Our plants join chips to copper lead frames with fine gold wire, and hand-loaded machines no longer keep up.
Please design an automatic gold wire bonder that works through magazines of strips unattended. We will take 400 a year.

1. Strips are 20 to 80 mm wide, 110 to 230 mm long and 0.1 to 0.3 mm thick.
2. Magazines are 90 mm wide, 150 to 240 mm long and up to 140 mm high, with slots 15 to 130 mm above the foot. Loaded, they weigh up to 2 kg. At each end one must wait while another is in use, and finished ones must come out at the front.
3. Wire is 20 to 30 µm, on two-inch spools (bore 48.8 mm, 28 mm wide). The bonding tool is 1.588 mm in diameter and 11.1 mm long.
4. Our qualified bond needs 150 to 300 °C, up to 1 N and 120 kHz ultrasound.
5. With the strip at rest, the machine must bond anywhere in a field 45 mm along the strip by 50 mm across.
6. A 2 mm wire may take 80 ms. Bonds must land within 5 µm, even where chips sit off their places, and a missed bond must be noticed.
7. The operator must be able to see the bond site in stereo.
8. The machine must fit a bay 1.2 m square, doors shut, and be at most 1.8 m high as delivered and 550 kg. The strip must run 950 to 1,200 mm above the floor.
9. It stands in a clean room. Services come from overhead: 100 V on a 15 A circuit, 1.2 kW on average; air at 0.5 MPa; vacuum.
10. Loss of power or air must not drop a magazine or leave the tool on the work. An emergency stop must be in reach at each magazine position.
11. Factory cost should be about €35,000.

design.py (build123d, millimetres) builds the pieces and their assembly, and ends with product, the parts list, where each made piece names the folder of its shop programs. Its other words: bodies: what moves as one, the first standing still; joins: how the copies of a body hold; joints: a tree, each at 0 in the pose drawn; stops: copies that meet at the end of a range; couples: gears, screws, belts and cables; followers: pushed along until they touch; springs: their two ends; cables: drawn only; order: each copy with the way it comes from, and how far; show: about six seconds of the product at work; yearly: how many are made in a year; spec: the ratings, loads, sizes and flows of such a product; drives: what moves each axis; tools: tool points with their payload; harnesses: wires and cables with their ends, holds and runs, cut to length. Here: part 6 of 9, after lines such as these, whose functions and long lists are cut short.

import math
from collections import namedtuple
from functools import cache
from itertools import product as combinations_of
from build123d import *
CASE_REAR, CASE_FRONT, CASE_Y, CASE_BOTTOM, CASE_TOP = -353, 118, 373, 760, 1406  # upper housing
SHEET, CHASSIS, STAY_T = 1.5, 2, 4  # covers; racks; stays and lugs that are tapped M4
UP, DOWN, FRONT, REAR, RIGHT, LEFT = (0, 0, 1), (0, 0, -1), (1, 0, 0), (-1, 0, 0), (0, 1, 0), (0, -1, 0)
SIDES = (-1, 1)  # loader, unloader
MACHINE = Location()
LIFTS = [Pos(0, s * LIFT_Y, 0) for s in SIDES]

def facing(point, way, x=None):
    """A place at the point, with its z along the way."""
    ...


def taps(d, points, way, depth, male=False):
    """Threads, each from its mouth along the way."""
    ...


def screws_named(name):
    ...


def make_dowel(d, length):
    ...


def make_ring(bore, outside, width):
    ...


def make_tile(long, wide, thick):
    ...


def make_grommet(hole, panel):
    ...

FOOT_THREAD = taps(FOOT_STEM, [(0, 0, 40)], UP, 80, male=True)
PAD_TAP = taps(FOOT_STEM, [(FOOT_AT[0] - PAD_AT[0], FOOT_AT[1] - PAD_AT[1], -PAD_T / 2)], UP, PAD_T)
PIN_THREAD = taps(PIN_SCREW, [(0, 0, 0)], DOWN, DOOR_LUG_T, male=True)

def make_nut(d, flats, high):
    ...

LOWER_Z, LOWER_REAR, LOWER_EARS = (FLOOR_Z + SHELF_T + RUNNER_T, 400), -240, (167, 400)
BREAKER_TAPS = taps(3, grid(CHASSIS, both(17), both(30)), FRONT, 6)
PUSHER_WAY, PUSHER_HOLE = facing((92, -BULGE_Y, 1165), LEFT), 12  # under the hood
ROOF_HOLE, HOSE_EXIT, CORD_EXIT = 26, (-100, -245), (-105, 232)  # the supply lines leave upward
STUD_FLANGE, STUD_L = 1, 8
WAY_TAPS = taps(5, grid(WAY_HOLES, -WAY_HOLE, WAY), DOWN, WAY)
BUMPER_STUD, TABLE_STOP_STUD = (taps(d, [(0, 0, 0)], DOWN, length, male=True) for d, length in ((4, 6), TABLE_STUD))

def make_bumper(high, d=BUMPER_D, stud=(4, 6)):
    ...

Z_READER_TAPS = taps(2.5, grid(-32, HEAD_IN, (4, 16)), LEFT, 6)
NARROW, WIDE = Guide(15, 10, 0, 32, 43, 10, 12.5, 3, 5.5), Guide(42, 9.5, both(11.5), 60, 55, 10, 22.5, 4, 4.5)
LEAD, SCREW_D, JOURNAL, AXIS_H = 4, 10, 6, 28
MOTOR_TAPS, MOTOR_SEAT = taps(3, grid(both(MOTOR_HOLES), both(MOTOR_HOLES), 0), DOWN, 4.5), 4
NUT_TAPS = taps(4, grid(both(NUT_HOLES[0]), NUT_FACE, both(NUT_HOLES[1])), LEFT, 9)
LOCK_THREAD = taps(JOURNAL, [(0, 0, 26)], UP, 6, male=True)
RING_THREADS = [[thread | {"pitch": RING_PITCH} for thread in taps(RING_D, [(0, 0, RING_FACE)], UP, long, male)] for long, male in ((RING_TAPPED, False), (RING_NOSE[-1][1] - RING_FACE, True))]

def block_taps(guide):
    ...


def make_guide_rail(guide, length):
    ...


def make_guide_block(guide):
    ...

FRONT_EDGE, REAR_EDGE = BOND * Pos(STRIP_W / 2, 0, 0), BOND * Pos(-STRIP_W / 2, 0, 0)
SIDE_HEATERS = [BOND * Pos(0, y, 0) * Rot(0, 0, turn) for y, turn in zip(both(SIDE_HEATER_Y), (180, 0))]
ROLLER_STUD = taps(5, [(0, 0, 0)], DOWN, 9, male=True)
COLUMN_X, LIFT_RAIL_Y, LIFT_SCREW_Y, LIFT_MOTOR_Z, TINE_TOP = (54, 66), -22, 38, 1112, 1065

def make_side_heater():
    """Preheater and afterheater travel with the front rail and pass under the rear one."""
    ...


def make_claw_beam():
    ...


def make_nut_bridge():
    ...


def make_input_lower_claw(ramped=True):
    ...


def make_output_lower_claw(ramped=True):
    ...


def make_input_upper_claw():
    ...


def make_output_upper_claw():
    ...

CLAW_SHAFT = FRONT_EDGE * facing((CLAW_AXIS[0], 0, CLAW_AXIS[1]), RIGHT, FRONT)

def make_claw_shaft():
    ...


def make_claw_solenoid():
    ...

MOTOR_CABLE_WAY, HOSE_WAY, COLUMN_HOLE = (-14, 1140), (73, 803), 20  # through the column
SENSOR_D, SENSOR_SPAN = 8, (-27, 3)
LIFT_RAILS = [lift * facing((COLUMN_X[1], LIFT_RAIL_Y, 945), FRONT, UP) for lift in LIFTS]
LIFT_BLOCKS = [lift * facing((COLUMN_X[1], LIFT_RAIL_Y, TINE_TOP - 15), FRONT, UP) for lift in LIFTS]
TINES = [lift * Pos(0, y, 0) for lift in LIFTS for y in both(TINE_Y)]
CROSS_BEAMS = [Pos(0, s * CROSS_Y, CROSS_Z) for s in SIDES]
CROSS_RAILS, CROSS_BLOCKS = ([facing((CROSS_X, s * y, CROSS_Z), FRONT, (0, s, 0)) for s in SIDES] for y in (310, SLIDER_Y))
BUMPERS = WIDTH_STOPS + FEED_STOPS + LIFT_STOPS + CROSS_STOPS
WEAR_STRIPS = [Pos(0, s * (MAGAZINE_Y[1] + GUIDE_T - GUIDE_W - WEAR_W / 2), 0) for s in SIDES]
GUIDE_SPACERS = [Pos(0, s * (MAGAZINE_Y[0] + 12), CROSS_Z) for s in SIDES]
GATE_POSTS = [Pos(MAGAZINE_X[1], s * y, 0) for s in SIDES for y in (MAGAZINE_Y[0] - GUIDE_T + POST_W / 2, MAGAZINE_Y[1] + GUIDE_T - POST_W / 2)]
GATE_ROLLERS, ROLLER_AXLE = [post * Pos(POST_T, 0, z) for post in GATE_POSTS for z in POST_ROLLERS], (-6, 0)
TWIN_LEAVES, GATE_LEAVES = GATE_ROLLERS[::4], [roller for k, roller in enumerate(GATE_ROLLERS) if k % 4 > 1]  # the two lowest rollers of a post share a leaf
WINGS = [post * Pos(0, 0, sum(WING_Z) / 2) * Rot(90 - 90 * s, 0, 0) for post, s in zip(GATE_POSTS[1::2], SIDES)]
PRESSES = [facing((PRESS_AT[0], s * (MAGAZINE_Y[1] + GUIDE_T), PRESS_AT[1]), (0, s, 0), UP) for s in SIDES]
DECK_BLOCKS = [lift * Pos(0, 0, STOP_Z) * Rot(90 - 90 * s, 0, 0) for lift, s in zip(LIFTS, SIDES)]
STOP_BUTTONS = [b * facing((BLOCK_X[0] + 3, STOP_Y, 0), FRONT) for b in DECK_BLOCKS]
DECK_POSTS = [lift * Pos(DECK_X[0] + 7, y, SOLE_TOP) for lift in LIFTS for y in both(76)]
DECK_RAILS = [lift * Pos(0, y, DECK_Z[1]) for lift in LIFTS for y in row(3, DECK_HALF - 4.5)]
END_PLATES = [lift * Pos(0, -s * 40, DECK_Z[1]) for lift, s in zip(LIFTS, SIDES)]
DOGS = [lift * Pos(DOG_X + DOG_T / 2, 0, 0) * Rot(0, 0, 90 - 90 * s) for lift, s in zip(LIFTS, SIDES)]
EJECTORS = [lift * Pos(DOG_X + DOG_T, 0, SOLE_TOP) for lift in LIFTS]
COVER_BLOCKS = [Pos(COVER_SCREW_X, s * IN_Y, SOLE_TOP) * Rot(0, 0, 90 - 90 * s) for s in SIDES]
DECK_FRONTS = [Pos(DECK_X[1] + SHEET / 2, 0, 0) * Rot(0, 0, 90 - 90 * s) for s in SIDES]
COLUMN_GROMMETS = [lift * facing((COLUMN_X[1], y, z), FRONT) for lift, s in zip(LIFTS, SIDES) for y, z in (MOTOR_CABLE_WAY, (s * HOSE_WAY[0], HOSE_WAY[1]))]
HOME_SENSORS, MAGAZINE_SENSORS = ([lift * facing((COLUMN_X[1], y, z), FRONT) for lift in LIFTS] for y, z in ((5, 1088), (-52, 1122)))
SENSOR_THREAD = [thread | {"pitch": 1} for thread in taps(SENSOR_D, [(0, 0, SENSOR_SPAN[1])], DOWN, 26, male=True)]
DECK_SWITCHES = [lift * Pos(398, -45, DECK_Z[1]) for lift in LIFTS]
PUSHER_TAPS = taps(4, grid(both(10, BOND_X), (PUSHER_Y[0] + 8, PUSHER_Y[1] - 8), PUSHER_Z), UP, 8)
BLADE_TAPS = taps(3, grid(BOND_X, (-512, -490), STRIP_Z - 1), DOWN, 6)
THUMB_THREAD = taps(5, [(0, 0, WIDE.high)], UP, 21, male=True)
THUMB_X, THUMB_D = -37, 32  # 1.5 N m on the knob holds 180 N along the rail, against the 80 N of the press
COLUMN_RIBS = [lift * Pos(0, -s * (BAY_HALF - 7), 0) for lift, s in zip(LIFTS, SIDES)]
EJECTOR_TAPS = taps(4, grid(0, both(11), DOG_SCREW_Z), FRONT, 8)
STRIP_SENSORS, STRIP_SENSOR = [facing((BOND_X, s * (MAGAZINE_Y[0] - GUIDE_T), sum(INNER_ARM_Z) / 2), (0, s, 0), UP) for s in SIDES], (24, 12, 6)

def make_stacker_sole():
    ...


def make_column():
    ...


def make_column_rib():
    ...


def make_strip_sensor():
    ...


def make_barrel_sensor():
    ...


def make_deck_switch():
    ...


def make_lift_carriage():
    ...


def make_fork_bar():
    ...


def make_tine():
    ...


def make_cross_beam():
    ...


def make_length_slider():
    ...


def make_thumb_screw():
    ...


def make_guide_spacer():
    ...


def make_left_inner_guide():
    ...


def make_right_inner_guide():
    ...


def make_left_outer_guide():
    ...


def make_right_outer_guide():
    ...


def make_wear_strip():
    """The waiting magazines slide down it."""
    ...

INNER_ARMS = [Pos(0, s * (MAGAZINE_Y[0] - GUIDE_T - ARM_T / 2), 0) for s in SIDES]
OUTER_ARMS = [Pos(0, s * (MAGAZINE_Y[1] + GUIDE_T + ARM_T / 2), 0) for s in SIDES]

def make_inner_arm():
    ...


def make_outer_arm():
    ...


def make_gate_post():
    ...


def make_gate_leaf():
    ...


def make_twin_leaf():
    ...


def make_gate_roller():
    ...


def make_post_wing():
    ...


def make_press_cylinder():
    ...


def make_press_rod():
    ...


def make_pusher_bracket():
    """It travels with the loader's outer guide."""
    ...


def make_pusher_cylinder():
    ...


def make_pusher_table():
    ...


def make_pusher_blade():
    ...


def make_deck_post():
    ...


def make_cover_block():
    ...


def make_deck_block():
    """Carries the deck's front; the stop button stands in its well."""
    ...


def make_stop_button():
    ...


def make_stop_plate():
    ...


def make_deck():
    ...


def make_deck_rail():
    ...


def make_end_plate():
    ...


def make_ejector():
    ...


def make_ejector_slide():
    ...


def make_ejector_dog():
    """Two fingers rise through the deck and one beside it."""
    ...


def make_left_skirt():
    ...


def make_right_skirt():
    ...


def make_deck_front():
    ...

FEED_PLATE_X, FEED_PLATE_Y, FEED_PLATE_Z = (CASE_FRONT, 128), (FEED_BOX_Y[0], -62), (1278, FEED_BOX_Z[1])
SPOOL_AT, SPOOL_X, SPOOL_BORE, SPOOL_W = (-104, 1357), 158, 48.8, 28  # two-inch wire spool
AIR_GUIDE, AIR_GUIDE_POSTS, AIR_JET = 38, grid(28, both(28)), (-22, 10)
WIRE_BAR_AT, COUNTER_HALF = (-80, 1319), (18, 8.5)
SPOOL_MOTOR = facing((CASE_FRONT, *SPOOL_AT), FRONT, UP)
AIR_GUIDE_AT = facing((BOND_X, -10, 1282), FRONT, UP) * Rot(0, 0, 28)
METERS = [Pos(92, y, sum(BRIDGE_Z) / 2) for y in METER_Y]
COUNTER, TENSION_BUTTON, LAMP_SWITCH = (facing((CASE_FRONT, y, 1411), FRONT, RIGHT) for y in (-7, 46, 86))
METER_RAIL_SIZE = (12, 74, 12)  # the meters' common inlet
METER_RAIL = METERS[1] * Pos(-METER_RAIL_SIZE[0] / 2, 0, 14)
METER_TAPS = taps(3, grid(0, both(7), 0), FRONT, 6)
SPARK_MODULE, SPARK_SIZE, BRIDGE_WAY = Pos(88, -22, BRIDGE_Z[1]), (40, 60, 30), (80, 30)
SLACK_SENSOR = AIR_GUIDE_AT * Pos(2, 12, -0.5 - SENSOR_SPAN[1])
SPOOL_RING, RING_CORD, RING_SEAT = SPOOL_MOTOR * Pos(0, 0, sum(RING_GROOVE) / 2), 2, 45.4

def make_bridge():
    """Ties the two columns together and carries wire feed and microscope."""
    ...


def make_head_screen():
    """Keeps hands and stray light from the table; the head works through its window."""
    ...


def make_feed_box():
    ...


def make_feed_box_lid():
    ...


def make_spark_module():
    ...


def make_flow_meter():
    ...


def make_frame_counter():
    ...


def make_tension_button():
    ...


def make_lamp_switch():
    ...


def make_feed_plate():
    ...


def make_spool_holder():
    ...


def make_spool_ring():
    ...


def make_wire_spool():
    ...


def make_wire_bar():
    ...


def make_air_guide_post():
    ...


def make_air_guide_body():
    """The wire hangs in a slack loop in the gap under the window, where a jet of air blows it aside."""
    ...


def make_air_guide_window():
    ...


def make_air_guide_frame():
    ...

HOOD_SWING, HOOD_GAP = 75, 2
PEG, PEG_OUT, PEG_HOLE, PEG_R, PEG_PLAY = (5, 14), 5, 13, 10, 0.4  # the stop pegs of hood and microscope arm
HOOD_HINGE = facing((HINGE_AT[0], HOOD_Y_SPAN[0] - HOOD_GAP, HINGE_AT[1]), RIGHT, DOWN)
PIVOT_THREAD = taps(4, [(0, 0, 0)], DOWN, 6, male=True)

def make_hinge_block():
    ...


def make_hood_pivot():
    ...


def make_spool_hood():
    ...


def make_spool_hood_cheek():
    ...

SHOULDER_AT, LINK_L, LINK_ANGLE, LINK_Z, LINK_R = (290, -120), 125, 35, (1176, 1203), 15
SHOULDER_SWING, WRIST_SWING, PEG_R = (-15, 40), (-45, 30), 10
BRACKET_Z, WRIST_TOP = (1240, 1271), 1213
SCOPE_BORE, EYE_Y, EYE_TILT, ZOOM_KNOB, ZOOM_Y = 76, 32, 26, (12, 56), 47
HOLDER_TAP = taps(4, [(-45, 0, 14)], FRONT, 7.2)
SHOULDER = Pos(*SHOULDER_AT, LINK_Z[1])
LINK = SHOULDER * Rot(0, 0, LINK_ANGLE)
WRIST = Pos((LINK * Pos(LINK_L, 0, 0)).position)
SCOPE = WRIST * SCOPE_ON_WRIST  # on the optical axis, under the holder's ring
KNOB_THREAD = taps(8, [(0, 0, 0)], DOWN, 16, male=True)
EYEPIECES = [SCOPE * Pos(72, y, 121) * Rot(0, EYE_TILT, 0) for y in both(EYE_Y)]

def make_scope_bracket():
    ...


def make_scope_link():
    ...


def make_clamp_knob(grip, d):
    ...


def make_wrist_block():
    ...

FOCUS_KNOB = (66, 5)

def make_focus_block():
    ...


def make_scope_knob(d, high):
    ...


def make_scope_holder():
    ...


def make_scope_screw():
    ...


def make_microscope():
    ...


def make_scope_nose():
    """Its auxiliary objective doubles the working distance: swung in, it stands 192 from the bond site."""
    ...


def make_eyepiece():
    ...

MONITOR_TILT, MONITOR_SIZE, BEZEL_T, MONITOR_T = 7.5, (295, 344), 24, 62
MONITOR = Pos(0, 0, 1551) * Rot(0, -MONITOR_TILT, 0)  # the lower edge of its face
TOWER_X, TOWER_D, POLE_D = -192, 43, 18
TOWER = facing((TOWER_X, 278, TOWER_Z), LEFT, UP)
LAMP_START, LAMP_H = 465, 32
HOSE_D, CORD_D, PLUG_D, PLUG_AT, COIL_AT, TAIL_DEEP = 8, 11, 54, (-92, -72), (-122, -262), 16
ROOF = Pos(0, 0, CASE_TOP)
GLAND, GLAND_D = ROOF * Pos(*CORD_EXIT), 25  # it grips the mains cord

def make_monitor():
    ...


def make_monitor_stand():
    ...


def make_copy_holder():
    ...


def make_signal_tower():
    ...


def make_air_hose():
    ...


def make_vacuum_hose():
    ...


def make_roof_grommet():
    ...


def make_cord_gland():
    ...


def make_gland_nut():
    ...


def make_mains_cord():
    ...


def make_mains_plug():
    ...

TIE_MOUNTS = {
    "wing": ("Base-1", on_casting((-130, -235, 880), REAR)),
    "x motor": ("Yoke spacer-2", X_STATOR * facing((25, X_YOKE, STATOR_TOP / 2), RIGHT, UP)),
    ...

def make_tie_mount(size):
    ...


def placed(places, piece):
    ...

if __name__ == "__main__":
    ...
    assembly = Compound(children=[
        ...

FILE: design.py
        *placed(SIDE_HEATERS, make_side_heater()),  # Side heater
        FRONT_EDGE * make_claw_beam(),  # Claw beam-1
        FRONT_EDGE * make_nut_bridge(),  # Nut bridge-1
        FRONT_EDGE * make_input_lower_claw(),  # Input lower claw-1
        FRONT_EDGE * make_output_lower_claw(),  # Output lower claw-1
        FRONT_EDGE * make_input_upper_claw(),  # Input upper claw-1
        FRONT_EDGE * make_output_upper_claw(),  # Output upper claw-1
        CLAW_SHAFT * make_claw_shaft(),  # Claw shaft-1
        FRONT_EDGE * make_claw_solenoid(),  # Claw solenoid-1
        CLAW_SHAFT * Pos(0, 0, -83) * make_ring(5.96, 10, 32),  # Solenoid sleeve-1
        *placed(LIFTS, make_stacker_sole()),  # Stacker sole
        *placed(LIFTS, make_column()),  # Column
        *placed(COLUMN_RIBS, make_column_rib()),  # Column rib
        *placed(LIFT_RAILS, make_guide_rail(WIDE, 310)),  # Lift rail
        *placed(LIFT_BLOCKS, make_guide_block(WIDE)),  # Lift block
        *placed(BUMPERS, make_bumper(10)),  # Bumper
        *placed(LIFTS, make_lift_carriage()),  # Lift carriage
        *placed(LIFTS, make_fork_bar()),  # Fork bar
        *placed(TINES, make_tine()),  # Tine
        *placed(CROSS_BEAMS, make_cross_beam()),  # Cross beam
        *placed(CROSS_RAILS, make_guide_rail(WIDE, 230)),  # Cross rail
        *placed(CROSS_BLOCKS, make_guide_block(WIDE)),  # Cross block
        *placed(CROSS_BLOCKS, make_length_slider()),  # Length slider
        *placed([b * Pos(THUMB_X, 0, 0) for b in CROSS_BLOCKS], make_thumb_screw()),  # Thumb screw
        *placed(GUIDE_SPACERS, make_guide_spacer()),  # Guide spacer
        MACHINE * make_left_inner_guide(),  # Left inner guide-1
        MACHINE * make_right_inner_guide(),  # Right inner guide-1
        MACHINE * make_left_outer_guide(),  # Left outer guide-1
        MACHINE * make_right_outer_guide(),  # Right outer guide-1
        *placed(WEAR_STRIPS, make_wear_strip()),  # Wear strip
        *placed(INNER_ARMS, make_inner_arm()),  # Inner arm
        *placed(STRIP_SENSORS, make_strip_sensor()),  # Strip sensor
        *placed(OUTER_ARMS, make_outer_arm()),  # Outer arm
        *placed(GATE_POSTS, make_gate_post()),  # Gate post
        *placed(GATE_LEAVES, make_gate_leaf()),  # Gate leaf
        *placed(TWIN_LEAVES, make_twin_leaf()),  # Twin leaf
        *placed([roller for k, roller in enumerate(GATE_ROLLERS) if k % 4 < 2], make_gate_roller()),  # Twin roller
        *placed(GATE_LEAVES, make_gate_roller()),  # Gate roller
        *placed(WINGS, make_post_wing()),  # Post wing
        *placed(PRESSES, make_press_cylinder()),  # Press cylinder
        *placed(PRESSES, make_press_rod()),  # Press rod
        MACHINE * make_pusher_bracket(),  # Pusher bracket-1
        MACHINE * make_pusher_cylinder(),  # Pusher cylinder-1
        MACHINE * make_pusher_table(),  # Pusher table-1
        MACHINE * make_pusher_blade(),  # Pusher blade-1
        *placed(DECK_POSTS, make_deck_post()),  # Deck post
        *placed(COVER_BLOCKS, make_cover_block()),  # Cover block
        *placed(DECK_BLOCKS, make_deck_block()),  # Deck block
        *placed(STOP_BUTTONS, make_stop_button()),  # Stop button
        *placed([b * Pos(0, 0, -9) for b in STOP_BUTTONS], make_ring(22, 29, 6)),  # Stop button nut
        *placed(DECK_BLOCKS, make_stop_plate()),  # Stop plate
        *placed(LIFTS, make_deck()),  # Deck
        *placed(DECK_RAILS, make_deck_rail()),  # Deck rail
        *placed(END_PLATES, make_end_plate()),  # End plate
        *placed(EJECTORS, make_ejector()),  # Ejector
        *placed(EJECTORS, make_ejector_slide()),  # Ejector slide
        *placed(DOGS, make_ejector_dog()),  # Ejector dog
        MACHINE * make_left_skirt(),  # Left skirt-1
        MACHINE * make_right_skirt(),  # Right skirt-1
        *placed(DECK_FRONTS, make_deck_front()),  # Deck front
        *placed(COLUMN_GROMMETS, make_grommet(COLUMN_HOLE, COLUMN_X[1] - COLUMN_X[0])),  # Column grommet
        PUSHER_WAY * make_grommet(PUSHER_HOLE, SHEET),  # Pusher grommet-1
        *placed(HOME_SENSORS, make_barrel_sensor()),  # Home sensor
        *placed(MAGAZINE_SENSORS, make_barrel_sensor()),  # Magazine sensor
        *placed([s * Pos(0, 0, COLUMN_X[0] - COLUMN_X[1] - 4) for s in HOME_SENSORS + MAGAZINE_SENSORS] + [SLACK_SENSOR * Pos(0, 0, -8.5)], make_nut(SENSOR_D, 13, 4)),  # Sensor nut
        *placed(DECK_SWITCHES, make_deck_switch()),  # Deck switch
        MACHINE * make_bridge(),  # Bridge-1
        MACHINE * make_head_screen(),  # Head screen-1
        MACHINE * make_feed_box(),  # Feed box-1
        MACHINE * make_feed_box_lid(),  # Feed box lid-1
        *placed(METERS, make_flow_meter()),  # Flow meter
        *placed([m * facing((22, 0, 0), FRONT) for m in METERS], make_dowel(15, 18)),  # Meter knob
        METER_RAIL * make_tile(*METER_RAIL_SIZE),  # Meter rail-1
        COUNTER * make_frame_counter(),  # Frame counter-1
        TENSION_BUTTON * make_tension_button(),  # Tension button-1
        TENSION_BUTTON * Pos(0, 0, -SHEET - 3) * make_ring(12, 16, 3),  # Tension button nut-1
        LAMP_SWITCH * Pos(0, 0, -SHEET - 3) * make_ring(20, 25, 3),  # Lamp switch nut-1
        LAMP_SWITCH * make_lamp_switch(),  # Lamp switch-1
        MACHINE * make_feed_plate(),  # Feed plate-1
        SPOOL_MOTOR * make_spool_holder(),  # Spool holder-1
        SPARK_MODULE * make_spark_module(),  # Spark module-1
        SLACK_SENSOR * make_barrel_sensor(),  # Slack sensor-1
        SPOOL_RING * make_spool_ring(),  # Spool ring-1
        facing((SPOOL_X, *SPOOL_AT), FRONT) * make_wire_spool(),  # Wire spool-1
        facing((FEED_PLATE_X[1], *WIRE_BAR_AT), FRONT) * make_wire_bar(),  # Wire bar-1
        *placed([AIR_GUIDE_AT * Pos(*post, 0) for post in AIR_GUIDE_POSTS], make_air_guide_post()),  # Air guide post
        AIR_GUIDE_AT * make_air_guide_body(),  # Air guide body-1
        AIR_GUIDE_AT * make_air_guide_window(),  # Air guide window-1
        AIR_GUIDE_AT * make_air_guide_frame(),  # Air guide frame-1
        MACHINE * make_hinge_block(),  # Hinge block-1
        HOOD_HINGE * Pos(PEG_R, 0, PEG_OUT - PEG[1]) * make_dowel(*PEG),  # Hood peg-1
        HOOD_HINGE * make_ring(5.3, 10, HOOD_GAP),  # Hood washer-1
        HOOD_HINGE * make_hood_pivot(),  # Hood pivot-1
        MACHINE * make_spool_hood(),  # Spool hood-1
        MACHINE * make_spool_hood_cheek(),  # Spool hood cheek-1

        SHOULDER * make_scope_bracket(),  # Scope bracket-1
        LINK * make_scope_link(),  # Scope link-1
        *placed([LINK * Pos(x, 0, PEG_OUT - PEG[1]) for x in (PEG_R, LINK_L - PEG_R)], make_dowel(*PEG)),  # Link peg
        SHOULDER * make_clamp_knob(BRACKET_Z[1] - LINK_Z[1], 26),  # Shoulder knob-1
        WRIST * make_clamp_knob(WRIST_TOP - LINK_Z[1], 20),  # Wrist knob-1
        WRIST * make_wrist_block(),  # Wrist block-1
        SCOPE * make_focus_block(),  # Focus block-1
        *placed([SCOPE * facing((FOCUS_KNOB[0], s * 25, FOCUS_KNOB[1]), (0, s, 0)) for s in SIDES], make_scope_knob(45, 32)),  # Focus knob
        *placed([SCOPE * facing((ZOOM_KNOB[0], s * ZOOM_Y, ZOOM_KNOB[1]), (0, s, 0)) for s in SIDES], make_scope_knob(34, 20)),  # Zoom knob
        SCOPE * make_scope_holder(),  # Scope holder-1
        SCOPE * facing((-SCOPE_BORE / 2, 0, 14), REAR) * make_scope_screw(),  # Scope screw-1
        SCOPE * facing((52, 0, -30), DOWN) * make_dowel(7, 3),  # Focus stop-1
        SCOPE * make_microscope(),  # Microscope-1
        SCOPE * make_scope_nose(),  # Scope nose-1
        *placed(EYEPIECES, make_eyepiece()),  # Eyepiece
        MONITOR * make_monitor(),  # Monitor-1
        MONITOR * Pos(-150, 0, -3) * make_tile(228, 304, 1),  # Monitor screen-1
        Pos(0, 0, CASE_TOP) * make_monitor_stand(),  # Monitor stand-1
        MONITOR * Pos(-MONITOR_SIZE[0], -MONITOR_SIZE[1] / 2, -BEZEL_T / 2) * make_copy_holder(),  # Copy holder-1
        TOWER * make_signal_tower(),  # Signal tower-1
        TOWER * Pos(0, 0, LAMP_START) * make_ring(POLE_D, TOWER_D, LAMP_H),  # Green lamp-1
        TOWER * Pos(0, 0, LAMP_START + LAMP_H) * make_ring(POLE_D, TOWER_D, LAMP_H),  # Amber lamp-1
        TOWER * Pos(0, 0, LAMP_START + 2 * LAMP_H) * make_ring(POLE_D, TOWER_D, LAMP_H),  # Red lamp-1
        ROOF * make_air_hose(),  # Air hose-1
        ROOF * make_vacuum_hose(),  # Vacuum hose-1
        ROOF * Pos(*HOSE_EXIT) * make_roof_grommet(),  # Roof grommet-1
        GLAND * make_cord_gland(),  # Cord gland-1
        GLAND * make_gland_nut(),  # Gland nut-1
        ROOF * make_mains_cord(),  # Mains cord-1
        facing((*PLUG_AT, CASE_TOP + PLUG_D / 2), LEFT) * make_mains_plug(),  # Mains plug-1
        *placed([place for _, place in TIE_MOUNTS.values()], make_tie_mount(19)),  # Tie mount
        facing((LOWER_REAR, -227, 282), REAR, UP) * make_tie_mount(28),  # Panel tie mount-1
        *screws_named("Cap screw M1.6x3"),  # Cap screw M1.6x3
        *screws_named("Cap screw M1.6x4"),  # Cap screw M1.6x4
        *screws_named("Cap screw M2x10"),  # Cap screw M2x10
        *screws_named("Cap screw M2.5x12"),  # Cap screw M2.5x12
        *screws_named("Cap screw M2.5x16"),  # Cap screw M2.5x16
        *screws_named("Cap screw M3x8"),  # Cap screw M3x8
        *screws_named("Cap screw M3x10"),  # Cap screw M3x10
        *screws_named("Cap screw M3x12"),  # Cap screw M3x12
        *screws_named("Cap screw M3x16"),  # Cap screw M3x16
        *screws_named("Cap screw M3x20"),  # Cap screw M3x20
        *screws_named("Cap screw M3x30"),  # Cap screw M3x30
        *screws_named("Cap screw M4x10"),  # Cap screw M4x10
        *screws_named("Cap screw M4x12"),  # Cap screw M4x12
        *screws_named("Cap screw M4x16"),  # Cap screw M4x16
        *screws_named("Cap screw M4x20"),  # Cap screw M4x20
        *screws_named("Cap screw M4x25"),  # Cap screw M4x25
        *screws_named("Cap screw M4x30"),  # Cap screw M4x30
        *screws_named("Cap screw M4x50"),  # Cap screw M4x50
        *screws_named("Cap screw M5x12"),  # Cap screw M5x12
        *screws_named("Cap screw M5x16"),  # Cap screw M5x16
        *screws_named("Cap screw M5x20"),  # Cap screw M5x20
        *screws_named("Cap screw M5x25"),  # Cap screw M5x25
        *screws_named("Cap screw M6x16"),  # Cap screw M6x16
        *screws_named("Cap screw M6x20"),  # Cap screw M6x20
        *screws_named("Cap screw M6x25"),  # Cap screw M6x25
        *screws_named("Cap screw M6x35"),  # Cap screw M6x35
        *screws_named("Cap screw M8x100"),  # Cap screw M8x100
        *screws_named("Cap screw M12x40"),  # Cap screw M12x40
        *screws_named("Pan screw M3x6"),  # Pan screw M3x6
        *screws_named("Pan screw M3x8"),  # Pan screw M3x8
        *screws_named("Pan screw M3x25"),  # Pan screw M3x25
        *screws_named("Pan screw M4x5"),  # Pan screw M4x5
        *screws_named("Pan screw M4x6"),  # Pan screw M4x6
        *screws_named("Pan screw M4x8"),  # Pan screw M4x8
        *screws_named("Pan screw M4x12"),  # Pan screw M4x12
        *screws_named("Pan screw M4x45"),  # Pan screw M4x45
        *screws_named("Pan screw M5x12"),  # Pan screw M5x12
        *screws_named("Set screw M3x3"),  # Set screw M3x3
        *screws_named("Set screw M3x4"),  # Set screw M3x4
        *screws_named("Set screw M6x8"),  # Set screw M6x8
    ])

# ---------------------------------------------------------------- product
S235, DC01, ALU, STAINLESS, TOOL_STEEL = "mild steel S235", "steel DC01", "aluminium 6061-T6", "stainless steel 304", "tool steel O1"
FRAME_GREY, COVER_GREY, RACK_GREY, CONSOLE_BEIGE, CONSOLE_OCHRE = "#c3c4c0 paint", "#c0c2ad paint", "#a9a9ad paint", "#c2bda4 paint", "#a59b66 paint"
ZINC, BLACK_ANODISED, SATIN, SCOPE_WHITE = "zinc steel", "black anodised", "aluminium", "#d6d6d2 paint"
CLEAR = 1000  # how far off a piece starts its way in
MICROSCOPE = "stereo zoom microscope 0.7 to 4.5x with a 0.5x auxiliary objective, working distance 190"


def made(material, finish=None, **more):
    return {"material": material, "finish": finish or material, **more}


def bought(what, grams, finish, threads=None, **more):
    return {"bought": what, "grams": grams, "finish": finish, **({"threads": threads} if threads else {}), **more}


PIECES = {
    "Left rear post": made(S235, FRAME_GREY),
    "Right rear post": made(S235, FRAME_GREY),
    "Left front post": made(S235, FRAME_GREY),
    "Right front post": made(S235, FRAME_GREY),
    "Side rail": made(S235, FRAME_GREY),
    "Top rail": made(S235, FRAME_GREY),
    "Middle rail": made(S235, FRAME_GREY),
    "Sill": made(S235, FRAME_GREY),
    "Top plate": made(S235, FRAME_GREY),
    "Floor": made(S235, FRAME_GREY),
    "Shelf": made(S235, FRAME_GREY),
    "Runner": made(S235, FRAME_GREY),
    "Foot pad": made(S235, FRAME_GREY, threads=PAD_TAP),
    "Foot disc": bought("levelling foot M20 x 100, 58 disc", 180, "black paint"),
    "Foot stem": bought("levelling foot M20 x 100, 58 disc", 290, ZINC, FOOT_THREAD),
    "Foot nut": {"bought": "ISO4035 M20", "finish": "blackened steel"},
    "Castor": bought("swivel castor 58, 200 kg", 420, ZINC),
    "Castor wheel": bought("swivel castor 58, 200 kg", 110, "black plastic"),
    "Left panel": made(DC01, FRAME_GREY),
    "Right panel": made(DC01, COVER_GREY),
    "Earth screw": {"bought": "ISO7045 M4x12"},
    "Lock washer": bought("toothed lock washer 4.3 x 8", 0.2, ZINC),
    "Earth nut": {"bought": "ISO4032 M4"},
    "Door": made(DC01, COVER_GREY),
    "Door lug": made(S235, COVER_GREY),
    "Pivot bracket": made("structural steel S355", FRAME_GREY),
    "Door pin": bought("pivot screw M8, class 10.9, with a 6 x 9 dog point", 11, ZINC, PIN_THREAD),
    "Door washer": {"bought": "NYLON M6"},
    "Earth stud": {"bought": "STUD M4x12"},
    "Cover stud": bought("weld stud ISO 13918 PT M4 x 8", 0.9, "copper", taps(4, [(0, 0, STUD_FLANGE)], UP, STUD_L - STUD_FLANGE, male=True), material=S235),
    "Door catch": bought("magnetic door catch with interlock contact 24 V", 60, "black plastic"),
    "Upper tray": made(DC01, RACK_GREY),
    "Lower tray": made(DC01, RACK_GREY),
    "Fan panel": made(DC01, RACK_GREY),
    "Service panel": made(DC01, RACK_GREY),
    "Button panel": made(DC01, "black paint"),
    "Upper left ear": made(DC01, RACK_GREY),
    "Upper right ear": made(DC01, RACK_GREY),
    "Lower left ear": made(DC01, RACK_GREY),
    "Lower right ear": made(DC01, RACK_GREY),
    "Fan case": bought("fan 120 x 38 with brushless motor, 24 V 6 W", 200, "black plastic"),
    "Fan rotor": bought("fan 120 x 38 with brushless motor, 24 V 6 W", 80, "black plastic"),
    "Fan guard": bought("wire finger guard for a 120 fan", 45, "chrome"),
    "Regulator": bought("filter regulator 1/4 with gauge, 0 to 1 MPa", 260, "aluminium"),
    "Regulator knob": bought("filter regulator 1/4 with gauge, 0 to 1 MPa", 50, "black plastic"),
    "Regulator gauge": bought("filter regulator 1/4 with gauge, 0 to 1 MPa", 60, "white plastic"),
    "Vacuum filter": bought("in-line vacuum filter, 6 push-in, with holder", 40, "#b9b8a8 plastic"),
    "Breakers": bought("two double-pole circuit protectors 250 V, 15 A and 5 A", 260, "black plastic", BREAKER_TAPS),
    "Mains inlet": bought("round metal power connector, 3 poles 250 V 20 A, with plug", 160, "nickel"),
    "Air inlet": bought("bulkhead push-in union 6", 25, "#3d7fa8 plastic"),
    "Air inlet nut": bought("bulkhead push-in union 6", 4, "nickel"),
    "Power button": bought("push button 22, 24 V, lit", 35, "#16241f plastic"),
    "Power button nut": bought("push button 22, 24 V, lit", 4, "black plastic"),
    "Computer": bought("industrial computer 100 V 150 W with vision and motion cards, floppy and CD drives", 6500, "#c9c6b2 paint"),
    "Servo amplifier": bought("linear servo amplifier 48 V 8 A, 15 A peak", 1100, "aluminium"),
    "Stepper driver": bought("four-axis stepper driver 24 V 1.5 A", 650, "black paint"),
    "Motor supply": bought("power supply 100 V to 48 V 600 W", 2000, "aluminium"),
    "Control supply": bought("power supply 100 V to 24 V 240 W", 1000, "aluminium"),
    "Heater controller": bought("three-channel temperature controller 100 V with solid-state relays, 2.5 A fuses and over-temperature cut-out", 800, "dark grey plastic"),
    "Noise filter": bought("mains filter 250 V 20 A", 450, "nickel"),
    "Contactor": bought("three-pole contactor 20 A with holding contact, coil 24 V 3 W, for a 35 mm rail", 380, "dark grey plastic", material="PA6"),
    "Terminal strip": bought("terminal block, 3 poles of 6 x 2.5 mm2, for a 35 mm rail", 60, "light grey plastic", material="PA6"),
    "Mounting rail": bought("top-hat rail 35 x 7.5, 195 long", 70, ZINC),
    "Duct": bought("slotted wiring duct 60 x 40 with lid, 495 long", 140, "grey plastic", material="PVC"),
    "Duct lid": bought("slotted wiring duct 60 x 40 with lid, 495 long", 70, "grey plastic", material="PVC"),
    "Lacing bar": made(S235, ZINC),
    "Riser grommet": bought("rubber grommet for a 44 hole in 2 sheet", 3, "black rubber", material="rubber"),
    "Monitor grommet": bought("rubber grommet for a 44 hole in 1.5 sheet", 3, "black rubber", material="rubber"),
    "Fan grommet": bought("rubber grommet for a 10 hole", 0.5, "black rubber", material="rubber"),
    "Column grommet": bought("rubber grommet for a 20 hole in 12 plate", 2, "black rubber", material="rubber"),
    "Pusher grommet": bought("rubber grommet for a 12 hole in 1.5 sheet", 1, "black rubber", material="rubber"),
    "Tray edging": bought("rubber edging strip for 2 sheet, 355 long", 6, "black rubber", material="rubber"),
    "Slot edging": bought("rubber edging strip for 2 sheet, 375 long", 6, "black rubber", material="rubber"),
    "Window edging": bought("rubber edging strip for 2 sheet, 210 long", 3, "black rubber", material="rubber"),
    "Valve manifold": bought("manifold of six solenoid valves 24 V, with a pressure switch and a vacuum switch", 680, "light grey plastic"),  # those of the presses vent at rest
    "Ultrasonic board": made("FR4", "green plastic"),
    "Interface board": made("FR4", "green plastic"),
    "Standoff": {"bought": "STANDOFF M3x10"},
    "Cage sole": made(S235, FRAME_GREY),
    "Cage corner": made(S235, FRAME_GREY),
    "Cage post": made(S235, FRAME_GREY),
    "Cage rail": made(S235, FRAME_GREY),
    "Cage tie": made(S235, FRAME_GREY),
    "Cage stub": made(S235, FRAME_GREY),
    "Bulge stay": made(S235, ZINC),
    "Left cover": made(DC01, COVER_GREY),
    "Right cover": made(DC01, COVER_GREY),
    "Valve bracket": made(DC01, "black paint"),
    "Stacker valve": bought("hand valve 3/2, 6 push-in", 25, "black plastic"),
    "Valve knob": bought("hand valve 3/2, 6 push-in", 3, "#5f8fd0 plastic"),
    "Left bulge": made(DC01, COVER_GREY),
    "Right bulge": made(DC01, COVER_GREY),
    "Left rear cheek": made(DC01, COVER_GREY),
    "Right rear cheek": made(DC01, COVER_GREY),
    "Left front cheek": made(DC01, COVER_GREY),
    "Right front cheek": made(DC01, COVER_GREY),
    "Left front plate": made(DC01, COVER_GREY),
    "Right front plate": made(DC01, COVER_GREY),
    "Rear cover": made(DC01, COVER_GREY),
    "Rear box": made(DC01, COVER_GREY),
    "Rear strip": made("ABS", "#dfe0b8 plastic"),
    "Top cover": made(DC01, COVER_GREY),
    "Pusher hood": made(DC01, COVER_GREY),
    "Hood cheek": made(DC01, COVER_GREY),
    "Hood lug": made(S235, COVER_GREY),
    "Guard strip": made(S235, COVER_GREY),
    "Pusher guard": made("acrylic", "#45454b plastic"),
    "Console shell": made(DC01, CONSOLE_BEIGE),
    "Console cheek": made(DC01, CONSOLE_OCHRE),
    "Bay guard": made(STAINLESS),
    "Keypad": bought("membrane keypad with 6 inch LCD, 5 V 3 W", 260, "#d5d5cc plastic"),
    "Display": bought("membrane keypad with 6 inch LCD, 5 V 3 W", 40, "#565a4c plastic"),
    "Trackball": bought("panel trackball 50, 5 V", 240, "white plastic"),
    "Tool plate": made("aluminium 5052-H32", "aluminium"),
    "Hand rest": made("acrylic", "clear"),
    "Heat label": bought("hot-surface warning label ISO 7010 W017, 30 x 30", 0.4, "#e3cb22 plastic"),
    "Badge": made("ABS", "#ddd3ae plastic"),
    "Base": made("cast iron GJL-300", "#2b2b2d paint"),
    "Stand dowel": {"bought": "ISO2338 10x20"},
    "Head dowel": {"bought": "ISO2338 4x16"},
    "Fixed way": bought("crossed-roller guide 4 x 160", 140, "steel"),
    "Moving way": bought("crossed-roller guide 4 x 160", 125, "steel", WAY_TAPS),
    "X slide": made(ALU, BLACK_ANODISED),
    "Y slide": made(ALU, BLACK_ANODISED),
    "Coil frame": made("G10 laminate", "#222224 plastic"),
    "Table coil": made("copper winding", "copper"),
    "Lead bracket": made("aluminium 5052-H32", "aluminium"),
    "X yoke": made(S235, "nickel"),
    "Y yoke": made(S235, "nickel"),
    "Yoke spacer": made(S235, "nickel"),
    "X magnet": bought("magnet NdFeB 95 x 109 x 10", 777, "nickel"),
    "Y magnet": bought("magnet NdFeB 95 x 82 x 10", 584, "nickel"),
    "Table scale": bought("glass scale 90, 20 um pitch", 6, "glass"),
    "Read head": bought("optical encoder head 0.1 um, 5 V, with limit marks", 45, "black paint"),
    "Table stop": bought("steel stop pin 12 in a urethane sleeve 20 x 20, M8 stud", 27, "black plastic", TABLE_STOP_STUD),
    "Fan bracket": made(S235, ZINC),
    "Head housing": made(ALU, BLACK_ANODISED),
    "Head lid": made(ALU, BLACK_ANODISED),
    "Rocker": made("aluminium 7075-T6", "aluminium"),
    "Pivot leaf": made("stainless spring steel 301", "steel", flexible=True),
    "Leaf plate": made(STAINLESS),
    "Z coil": made("copper winding", "copper"),
    "Z yoke": made(S235, "nickel"),
    "Z magnet": bought("magnet NdFeB 36 x 24 x 6", 39, "nickel"),
    "Z scale": bought("glass sector scale, radial lines of 20 um pitch at radius 33, 24 degrees", 0.3, "glass"),
    "Retract spring": made("spring steel", "steel"),
    "Z read head": bought("miniature encoder head 0.1 um, 5 V", 8, "black paint", Z_READER_TAPS),
    "Down stop": bought("urethane stop 10 x 23.5, M4 stud", 5, "#b5651d plastic", BUMPER_STUD),
    "Up stop": bought("urethane stop 10 x 17.5, M4 stud", 4, "#b5651d plastic", BUMPER_STUD),
    "Horn": made("titanium grade 5", "titanium"),
    "Back mass": made("titanium grade 5", "titanium"),
    "Piezo ring": bought("piezo stack of four PZT rings 10 x 5 x 1.3 with two folded electrodes", 0.6, "#5b5648 plastic"),
    "Piezo electrode": bought("piezo stack of four PZT rings 10 x 5 x 1.3 with two folded electrodes", 0.25, "copper"),
    "Piezo sleeve": bought("PTFE insulating sleeve 4 x 5 x 8.5", 0.13, "white plastic", material="PTFE"),
    "Capillary": bought("bonding capillary 1.588 x 11.1, toughened alumina", 0.08, "white plastic"),
    "Clamp body": made("aluminium 7075-T6", "aluminium"),
    "Clamp lever": made("titanium grade 5", "titanium"),
    "Jaw": {"bought": "lapped carbide pad 3.5 x 3.5 x 0.5", "material": "tungsten carbide", "finish": "steel"},  # set in silver epoxy: the spark returns through the wire and the fixed jaw
    "Clamp leaf": made("stainless spring steel 301", "steel", flexible=True),
    "Jaw spring": made("spring steel", "steel"),
    "Clamp insulator": made("mica sheet", "#b9b2a0 plastic"),
    "Clamp bush": bought("insulating shoulder washer for M2.5, PEEK", 0.04, "#b8a98a plastic", material="PEEK"),
    "Wire guide": bought("sapphire wire guide 4 x 4 x 0.5, polished bore 0.3", 0.03, "clear"),
    "Clamp actuator": bought("amplified piezo actuator 150 V, 0.3 mm, preloaded", 4, "steel"),
    "Actuator tip": bought("amplified piezo actuator 150 V, 0.3 mm, preloaded", 0.2, "steel"),
    "Optics body": made(ALU, BLACK_ANODISED),
    "Objective": bought("objective 4x with prism and LED ring lamp 24 V 1 W", 18, "black paint"),
    "Camera": bought("CCD camera 29 x 29 with tube lens, 12 V 2 W", 60, "black paint"),
    "Tensioner": made("acetal (POM)", "white plastic"),
    "Electrode holder": made("PEEK", "#b8a98a plastic"),
    "Spark electrode": bought("spark electrode 1 mm, platinum tipped", 0.25, "steel"),
    "Drive housing": made(ALU, BLACK_ANODISED, threads=RING_THREADS[0]),
    "End block": made(ALU, BLACK_ANODISED),
    "Bearing ring": made("stainless steel 303", "steel", threads=RING_THREADS[1]),
    "Thrust bearing outer": bought("matched pair of angular-contact ball bearings 706A DB, 6 x 17 x 12, light preload", 7, "steel"),
    "Thrust bearing inner": bought("matched pair of angular-contact ball bearings 706A DB, 6 x 17 x 12, light preload", 6, "steel"),
    "Screw bearing outer": {"bought": "BEARING 686"},
    "Screw bearing inner": {"bought": "BEARING 686"},
    "Stepper": bought("stepper motor NEMA 17 x 40, shaft cut to 5 x 16, 24 V 1.5 A, 0.4 N m", 290, "black paint", MOTOR_TAPS),
    "Brake stepper": bought("stepper motor NEMA 17 with power-off brake, shaft cut to 5 x 16, 24 V 1.5 A, 0.4 N m", 520, "black paint", MOTOR_TAPS),
    "Stepper shaft": bought("stepper motor NEMA 17 x 40, shaft cut to 5 x 16, 24 V 1.5 A, 0.4 N m", 7, "steel"),
    "Brake stepper shaft": bought("stepper motor NEMA 17 with power-off brake, shaft cut to 5 x 16, 24 V 1.5 A, 0.4 N m", 7, "steel"),
    "Coupling": bought("slit clamp coupling 19 x 19, bores 5 and 6", 12, "aluminium"),
    "Lock nut": bought("bearing lock nut M6", 2, "blackened steel", taps(JOURNAL, [(0, 0, 27)], UP, 5)),
    "Width screw": bought("ball screw 10 x 4, 103 long, block nut", 50, "steel", LOCK_THREAD),
    "Feed screw": bought("ball screw 10 x 4, 189 long, block nut", 100, "steel", LOCK_THREAD),
    "Lift screw": bought("ball screw 10 x 4, 315 long, block nut", 175, "steel", LOCK_THREAD),
    "Width nut": bought("ball screw 10 x 4, 103 long, block nut", 95, "steel", NUT_TAPS),
    "Feed nut": bought("ball screw 10 x 4, 189 long, block nut", 95, "steel", NUT_TAPS),
    "Lift nut": bought("ball screw 10 x 4, 315 long, block nut", 95, "steel", NUT_TAPS),
    "Stand base": made(ALU, BLACK_ANODISED),
    "Motor wall": made(ALU, BLACK_ANODISED),
    "Stand wall": made(ALU, BLACK_ANODISED),
    "Cam bearing outer": {"bought": "BEARING 688"},
    "Cam bearing inner": {"bought": "BEARING 688"},
    "Stand top": made(ALU, BLACK_ANODISED),
    "Width rail": bought("linear guide 15 x 230, a block for each rail of the track", 240, "steel"),
    "Width block": bought("linear guide 15 x 230, a block for each rail of the track", 60, "steel", block_taps(NARROW)),
    "Ball bushing": bought("all-steel linear ball bushing 10 x 19 x 55, double length, precision class", 62, "steel"),
    "Camshaft": made("steel C45", "steel"),
    "Heater cam": made(TOOL_STEEL, "steel"),
    "Clamp cam": made(TOOL_STEEL, "steel"),
    "Cam pulley": bought("timing pulley 2 mm, 40 teeth, clamp hub", 16, "aluminium"),
    "Motor pulley": bought("timing pulley 2 mm, 20 teeth, clamp hub", 6, "aluminium"),
    "Cam belt": bought("timing belt 2 mm pitch, 200 x 6", 3, "black rubber"),
    "Lift post": made("hardened shaft steel", "steel"),
    "Lift spring": made("spring steel", "steel"),
    "Cam roller": bought("cam follower 13 x 9, M5 stud", 11, "steel", ROLLER_STUD),
    "Heater yoke": made(ALU, BLACK_ANODISED),
    "Clamp yoke": made(ALU, BLACK_ANODISED),
    "Heater carrier": made(STAINLESS),
    "Heater insulator": made("mica sheet", "#b9b2a0 plastic"),
    "Heater block": made(STAINLESS),
    "Cartridge": bought("cartridge heater 6.5 x 70, 100 V 100 W, with K thermocouple and leads at a right angle", 12, "steel"),
    "Slide sensor": bought("inductive proximity sensor 8 x 8, 24 V NPN, 2.5 mm range, with lead", 5, "black plastic"),
    "Home flag": made(DC01, ZINC),
    "Home cam": made(ALU, BLACK_ANODISED),
    "Cam sensor": bought("slotted photoelectric sensor, 5 gap, 24 V NPN, with lead", 5, "black plastic"),
    "Heater plate": made("stainless steel 420", "steel"),
    "Clamp arm": made(ALU, BLACK_ANODISED),
    "Window clamp": made(STAINLESS),
    "Window strap": made(STAINLESS),
    "Lead frame": bought("copper lead frame strip 175 x 80 x 0.2 with 75 dies", 20, "copper", prop=True),
    "Front plate": made(ALU, BLACK_ANODISED),
    "Feed rail": bought("linear guide 15 x 230, two blocks", 240, "steel"),
    "Feed block": bought("linear guide 15 x 230, two blocks", 60, "steel", block_taps(NARROW)),
    "Rear plate": made(ALU, BLACK_ANODISED),
    "Nut post": made(ALU, BLACK_ANODISED),
    "Front support": made(ALU, BLACK_ANODISED),
    "Rear support": made(ALU, BLACK_ANODISED),
    "Front rail": made(TOOL_STEEL, "blackened steel"),
    "Rear rail": made(TOOL_STEEL, "blackened steel"),
    "Heater bracket": made(ALU, BLACK_ANODISED),
    "Side insulator": made("mica sheet", "#b9b2a0 plastic"),
    "Side heater": made(STAINLESS),
    "Claw beam": made(ALU, BLACK_ANODISED),
    "Nut bridge": made(ALU, BLACK_ANODISED),
    "Input lower claw": made(TOOL_STEEL, "steel"),
    "Output lower claw": made(TOOL_STEEL, "steel"),
    "Input upper claw": made(TOOL_STEEL, "steel"),
    "Output upper claw": made(TOOL_STEEL, "steel"),
    "Claw shaft": made("stainless steel 303", "steel"),
    "Claw solenoid": bought("rotary solenoid actuator 24 V 6 W, hollow clamp shaft, spring return", 75, "black paint"),
    "Solenoid sleeve": bought("rotary solenoid actuator 24 V 6 W, hollow clamp shaft, spring return", 12, "steel"),
    "Stacker sole": made(ALU, BLACK_ANODISED),
    "Column": made(ALU, "#55565a anodised"),
    "Column rib": made(ALU, "#55565a anodised"),
    "Lift rail": bought("wide linear guide 42 x 310", 900, "steel"),
    "Lift block": bought("wide linear guide 42 x 310", 150, "steel", block_taps(WIDE)),
    "Bumper": bought("steel stop pin 7 in a urethane sleeve 10 x 10, M4 stud", 4, "black plastic", BUMPER_STUD),
    "Lift carriage": made(ALU, "aluminium"),
    "Fork bar": made(STAINLESS),
    "Tine": made(STAINLESS),
    "Cross beam": made(ALU, "aluminium"),
    "Cross rail": bought("wide linear guide 42 x 230", 670, "steel"),
    "Cross block": bought("wide linear guide 42 x 230", 150, "steel", block_taps(WIDE)),
    "Length slider": made(ALU, "aluminium"),
    "Thumb screw": bought("star knob 32 with an M5 x 21 stud and brass tip", 18, "black plastic", THUMB_THREAD),
    "Guide spacer": made(ALU, "aluminium"),
    "Left inner guide": made(ALU, SATIN),
    "Right inner guide": made(ALU, SATIN),
    "Left outer guide": made(ALU, SATIN),
    "Right outer guide": made(ALU, SATIN),
    "Wear strip": made(ALU, SATIN),
    "Inner arm": made(ALU, SATIN),
    "Outer arm": made(ALU, SATIN),
    "Gate post": made(ALU, SATIN),
    "Gate leaf": bought("roller 12 on a leaf spring", 2, "steel"),
    "Gate roller": bought("roller 12 on a leaf spring", 1, "#8a7a4e plastic"),
    "Twin leaf": bought("two rollers 12 on a double leaf spring", 3, "steel"),
    "Twin roller": bought("two rollers 12 on a double leaf spring", 1, "#8a7a4e plastic"),
    "Post wing": made("aluminium 5052-H32", SATIN),
    "Press cylinder": bought("compact air cylinder 20 x 5, extended by an 80 N spring and drawn back by air, with rubber tip and push-in fitting", 50, "aluminium"),
    "Press rod": bought("compact air cylinder 20 x 5, extended by an 80 N spring and drawn back by air, with rubber tip and push-in fitting", 12, "steel"),
    "Pusher bracket": made(ALU, SATIN),
    "Pusher cylinder": bought("air slide table cylinder 10 x 75 with reed switches", 145, "aluminium", PUSHER_TAPS),
    "Pusher table": bought("air slide table cylinder 10 x 75 with reed switches", 45, "steel", BLADE_TAPS),
    "Pusher blade": made(STAINLESS),
    "Deck post": made(ALU, "aluminium"),
    "Cover block": made(ALU, "aluminium"),
    "Deck block": made(ALU, "aluminium"),
    "Stop button": bought("emergency stop button 22, mushroom 30, two break contacts", 50, "#c0281e plastic"),
    "Stop button nut": bought("emergency stop button 22, mushroom 30, two break contacts", 4, "black plastic"),
    "Stop plate": made("aluminium 5052-H32", "#e3cb22 paint"),
    "Deck": made(STAINLESS, "polished stainless steel"),
    "Deck switch": bought("inductive proximity switch 24 V NPN, 5 mm range, flange housing, with lead", 12, "black plastic"),
    "Home sensor": bought("inductive proximity sensor M8 x 1, 24 V NPN, 1.5 mm range, with lead", 10, "nickel", SENSOR_THREAD),
    "Magazine sensor": bought("diffuse photoelectric sensor M8 x 1, 24 V NPN, 100 mm range, with lead", 10, "nickel", SENSOR_THREAD),
    "Strip sensor": bought("flat photoelectric sensor with background suppression, 24 V NPN, 80 mm range, with lead", 6, "black plastic"),
    "Sensor nut": {"bought": "ISO4035 M8x1"},
    "Deck rail": made(STAINLESS),
    "End plate": made(STAINLESS),
    "Ejector": bought("rodless air cylinder 12 x 100 with a built-in ball guide and reed switches", 380, "aluminium"),
    "Ejector slide": bought("rodless air cylinder 12 x 100 with a built-in ball guide and reed switches", 140, "steel", EJECTOR_TAPS),
    "Ejector dog": made(STAINLESS),
    "Left skirt": made(DC01, COVER_GREY),
    "Right skirt": made(DC01, COVER_GREY),
    "Deck front": made(DC01, COVER_GREY),
    "Bridge": made(ALU, "aluminium"),
    "Head screen": made(DC01, "black paint"),
    "Feed box": made(DC01, COVER_GREY),
    "Feed box lid": made(DC01, COVER_GREY),
    "Flow meter": bought("bank of three air flow meters 1 to 10 L/min with needle valves and a common inlet", 45, "#aab4c8 plastic", METER_TAPS),
    "Meter knob": bought("bank of three air flow meters 1 to 10 L/min with needle valves and a common inlet", 5, "black plastic"),
    "Meter rail": bought("bank of three air flow meters 1 to 10 L/min with needle valves and a common inlet", 22, "aluminium"),
    "Frame counter": bought("panel counter 24 V, snap-in", 30, "dark grey plastic"),
    "Tension button": bought("lit push button 12, square, 24 V", 6, "#3f9a62 plastic"),
    "Tension button nut": bought("lit push button 12, square, 24 V", 0.4, "black plastic"),
    "Lamp switch nut": bought("round rocker switch 20, 24 V", 0.7, "black plastic"),
    "Lamp switch": bought("round rocker switch 20, 24 V", 7, "dark grey plastic"),
    "Feed plate": made(ALU, BLACK_ANODISED),
    "Spool holder": made(ALU, "aluminium"),
    "Spark module": bought("flame-off module 24 V to 4 kV 40 mA, potted, with ball detection and a non-stick test current on its floating return", 130, "black plastic"),
    "Slack sensor": bought("reflective fibre sensor M8 x 1 for fine wire, 24 V NPN", 10, "nickel", SENSOR_THREAD),
    "Spool ring": bought("O-ring 45 x 2", 0.6, "black rubber", material="rubber"),
    "Wire spool": bought("two-inch spool with 25 um gold wire", 18, "brass"),
    "Wire bar": made("aluminium 7075-T6", "aluminium"),  # hard-anodised like the spool holder, so that the wire stays off earth
    "Air guide post": made(ALU, "aluminium"),
    "Air guide body": made(ALU, BLACK_ANODISED),
    "Air guide window": made("acrylic", "clear"),
    "Air guide frame": made(ALU, "aluminium"),
    "Hinge block": made(ALU, BLACK_ANODISED),
    "Hood peg": {"bought": "ISO2338 5x14"},
    "Hood washer": bought("three-turn wave spring 5.3 x 10 of 0.15 stainless strip, 3.5 free, 50 N at 2", 0.3, "steel"),
    "Hood pivot": bought("shoulder screw 5 x 5, M4", 3, "steel", PIVOT_THREAD),
    "Spool hood": made("acrylic", "#77734f plastic"),
    "Spool hood cheek": made("acrylic", "#77734f plastic"),
    "Scope bracket": made(ALU, SATIN),
    "Scope link": made(ALU, BLACK_ANODISED),
    "Link peg": {"bought": "ISO2338 5x14"},
    "Shoulder knob": bought("star knob 26 with M8 x 84 stud", 42, "black plastic", KNOB_THREAD),
    "Wrist knob": bought("star knob 20 with M8 x 26 stud", 18, "steel", KNOB_THREAD),
    "Wrist block": made(ALU, SATIN),
    "Focus block": bought("focus mount 76 with rack, friction brake and 16 mm post", 520, SCOPE_WHITE),
    "Focus knob": bought("focus mount 76 with rack, friction brake and 16 mm post", 30, "black plastic"),
    "Focus stop": bought("focus mount 76 with rack, friction brake and 16 mm post", 0.8, "blackened steel"),
    "Zoom knob": bought(MICROSCOPE, 15, "black plastic"),
    "Scope holder": bought("focus mount 76 with rack, friction brake and 16 mm post", 240, SCOPE_WHITE, HOLDER_TAP),
    "Scope screw": bought("knurled thumb screw M4 x 12", 4, "steel", taps(4, [(0, 0, 0)], UP, 12, male=True)),
    "Microscope": bought(MICROSCOPE, 1100, SCOPE_WHITE),
    "Scope nose": bought(MICROSCOPE, 180, "black paint"),
    "Eyepiece": bought(MICROSCOPE, 110, "black plastic"),
    "Monitor": bought("LCD monitor 15 inch on its stand, 100 V 30 W", 3100, "#c9cba2 plastic"),
    "Monitor screen": bought("LCD monitor 15 inch on its stand, 100 V 30 W", 300, "#55535a plastic"),
    "Monitor stand": bought("LCD monitor 15 inch on its stand, 100 V 30 W", 900, "#c9cba2 plastic"),
    "Copy holder": bought("copy holder arm with an adhesive foot", 120, "#c9cba2 plastic"),
    "Signal tower": bought("signal tower 24 V, three tiers, on a pole", 520, "#c9c9c4 paint"),
    "Green lamp": bought("signal tower 24 V, three tiers, on a pole", 30, "#2a9a78 plastic"),
    "Amber lamp": bought("signal tower 24 V, three tiers, on a pole", 30, "#e59a1c plastic"),
    "Red lamp": bought("signal tower 24 V, three tiers, on a pole", 30, "#d0321e plastic"),
    "Air hose": bought("PU air hose 8 x 5, 2 m, coiled", 70, "#17709a plastic", material="rubber PU"),
    "Vacuum hose": bought("PU vacuum hose 8 x 5, 2 m, coiled", 70, "#17709a plastic", material="rubber PU"),
    "Roof grommet": bought("rubber grommet for a 26 hole", 3, "black rubber", material="rubber"),
    "Cord gland": bought("cable gland M25 x 1.5 for 9 to 14, with lock nut", 14, "black plastic", material="PA6"),
    "Gland nut": bought("cable gland M25 x 1.5 for 9 to 14, with lock nut", 3, "black plastic", material="PA6"),
    "Mains cord": bought("mains cord 3 x 2 mm2, 2.5 m, with locking plug", 400, "black rubber", material="rubber"),
    "Mains plug": bought("mains cord 3 x 2 mm2, 2.5 m, with locking plug", 110, "black rubber", material="rubber"),
    "Tie mount": bought("self-adhesive cable tie mount 19 x 19", 1, "white plastic"),
    "Panel tie mount": bought("self-adhesive cable tie mount 28 x 28", 2, "#d9d6b0 plastic"),
}
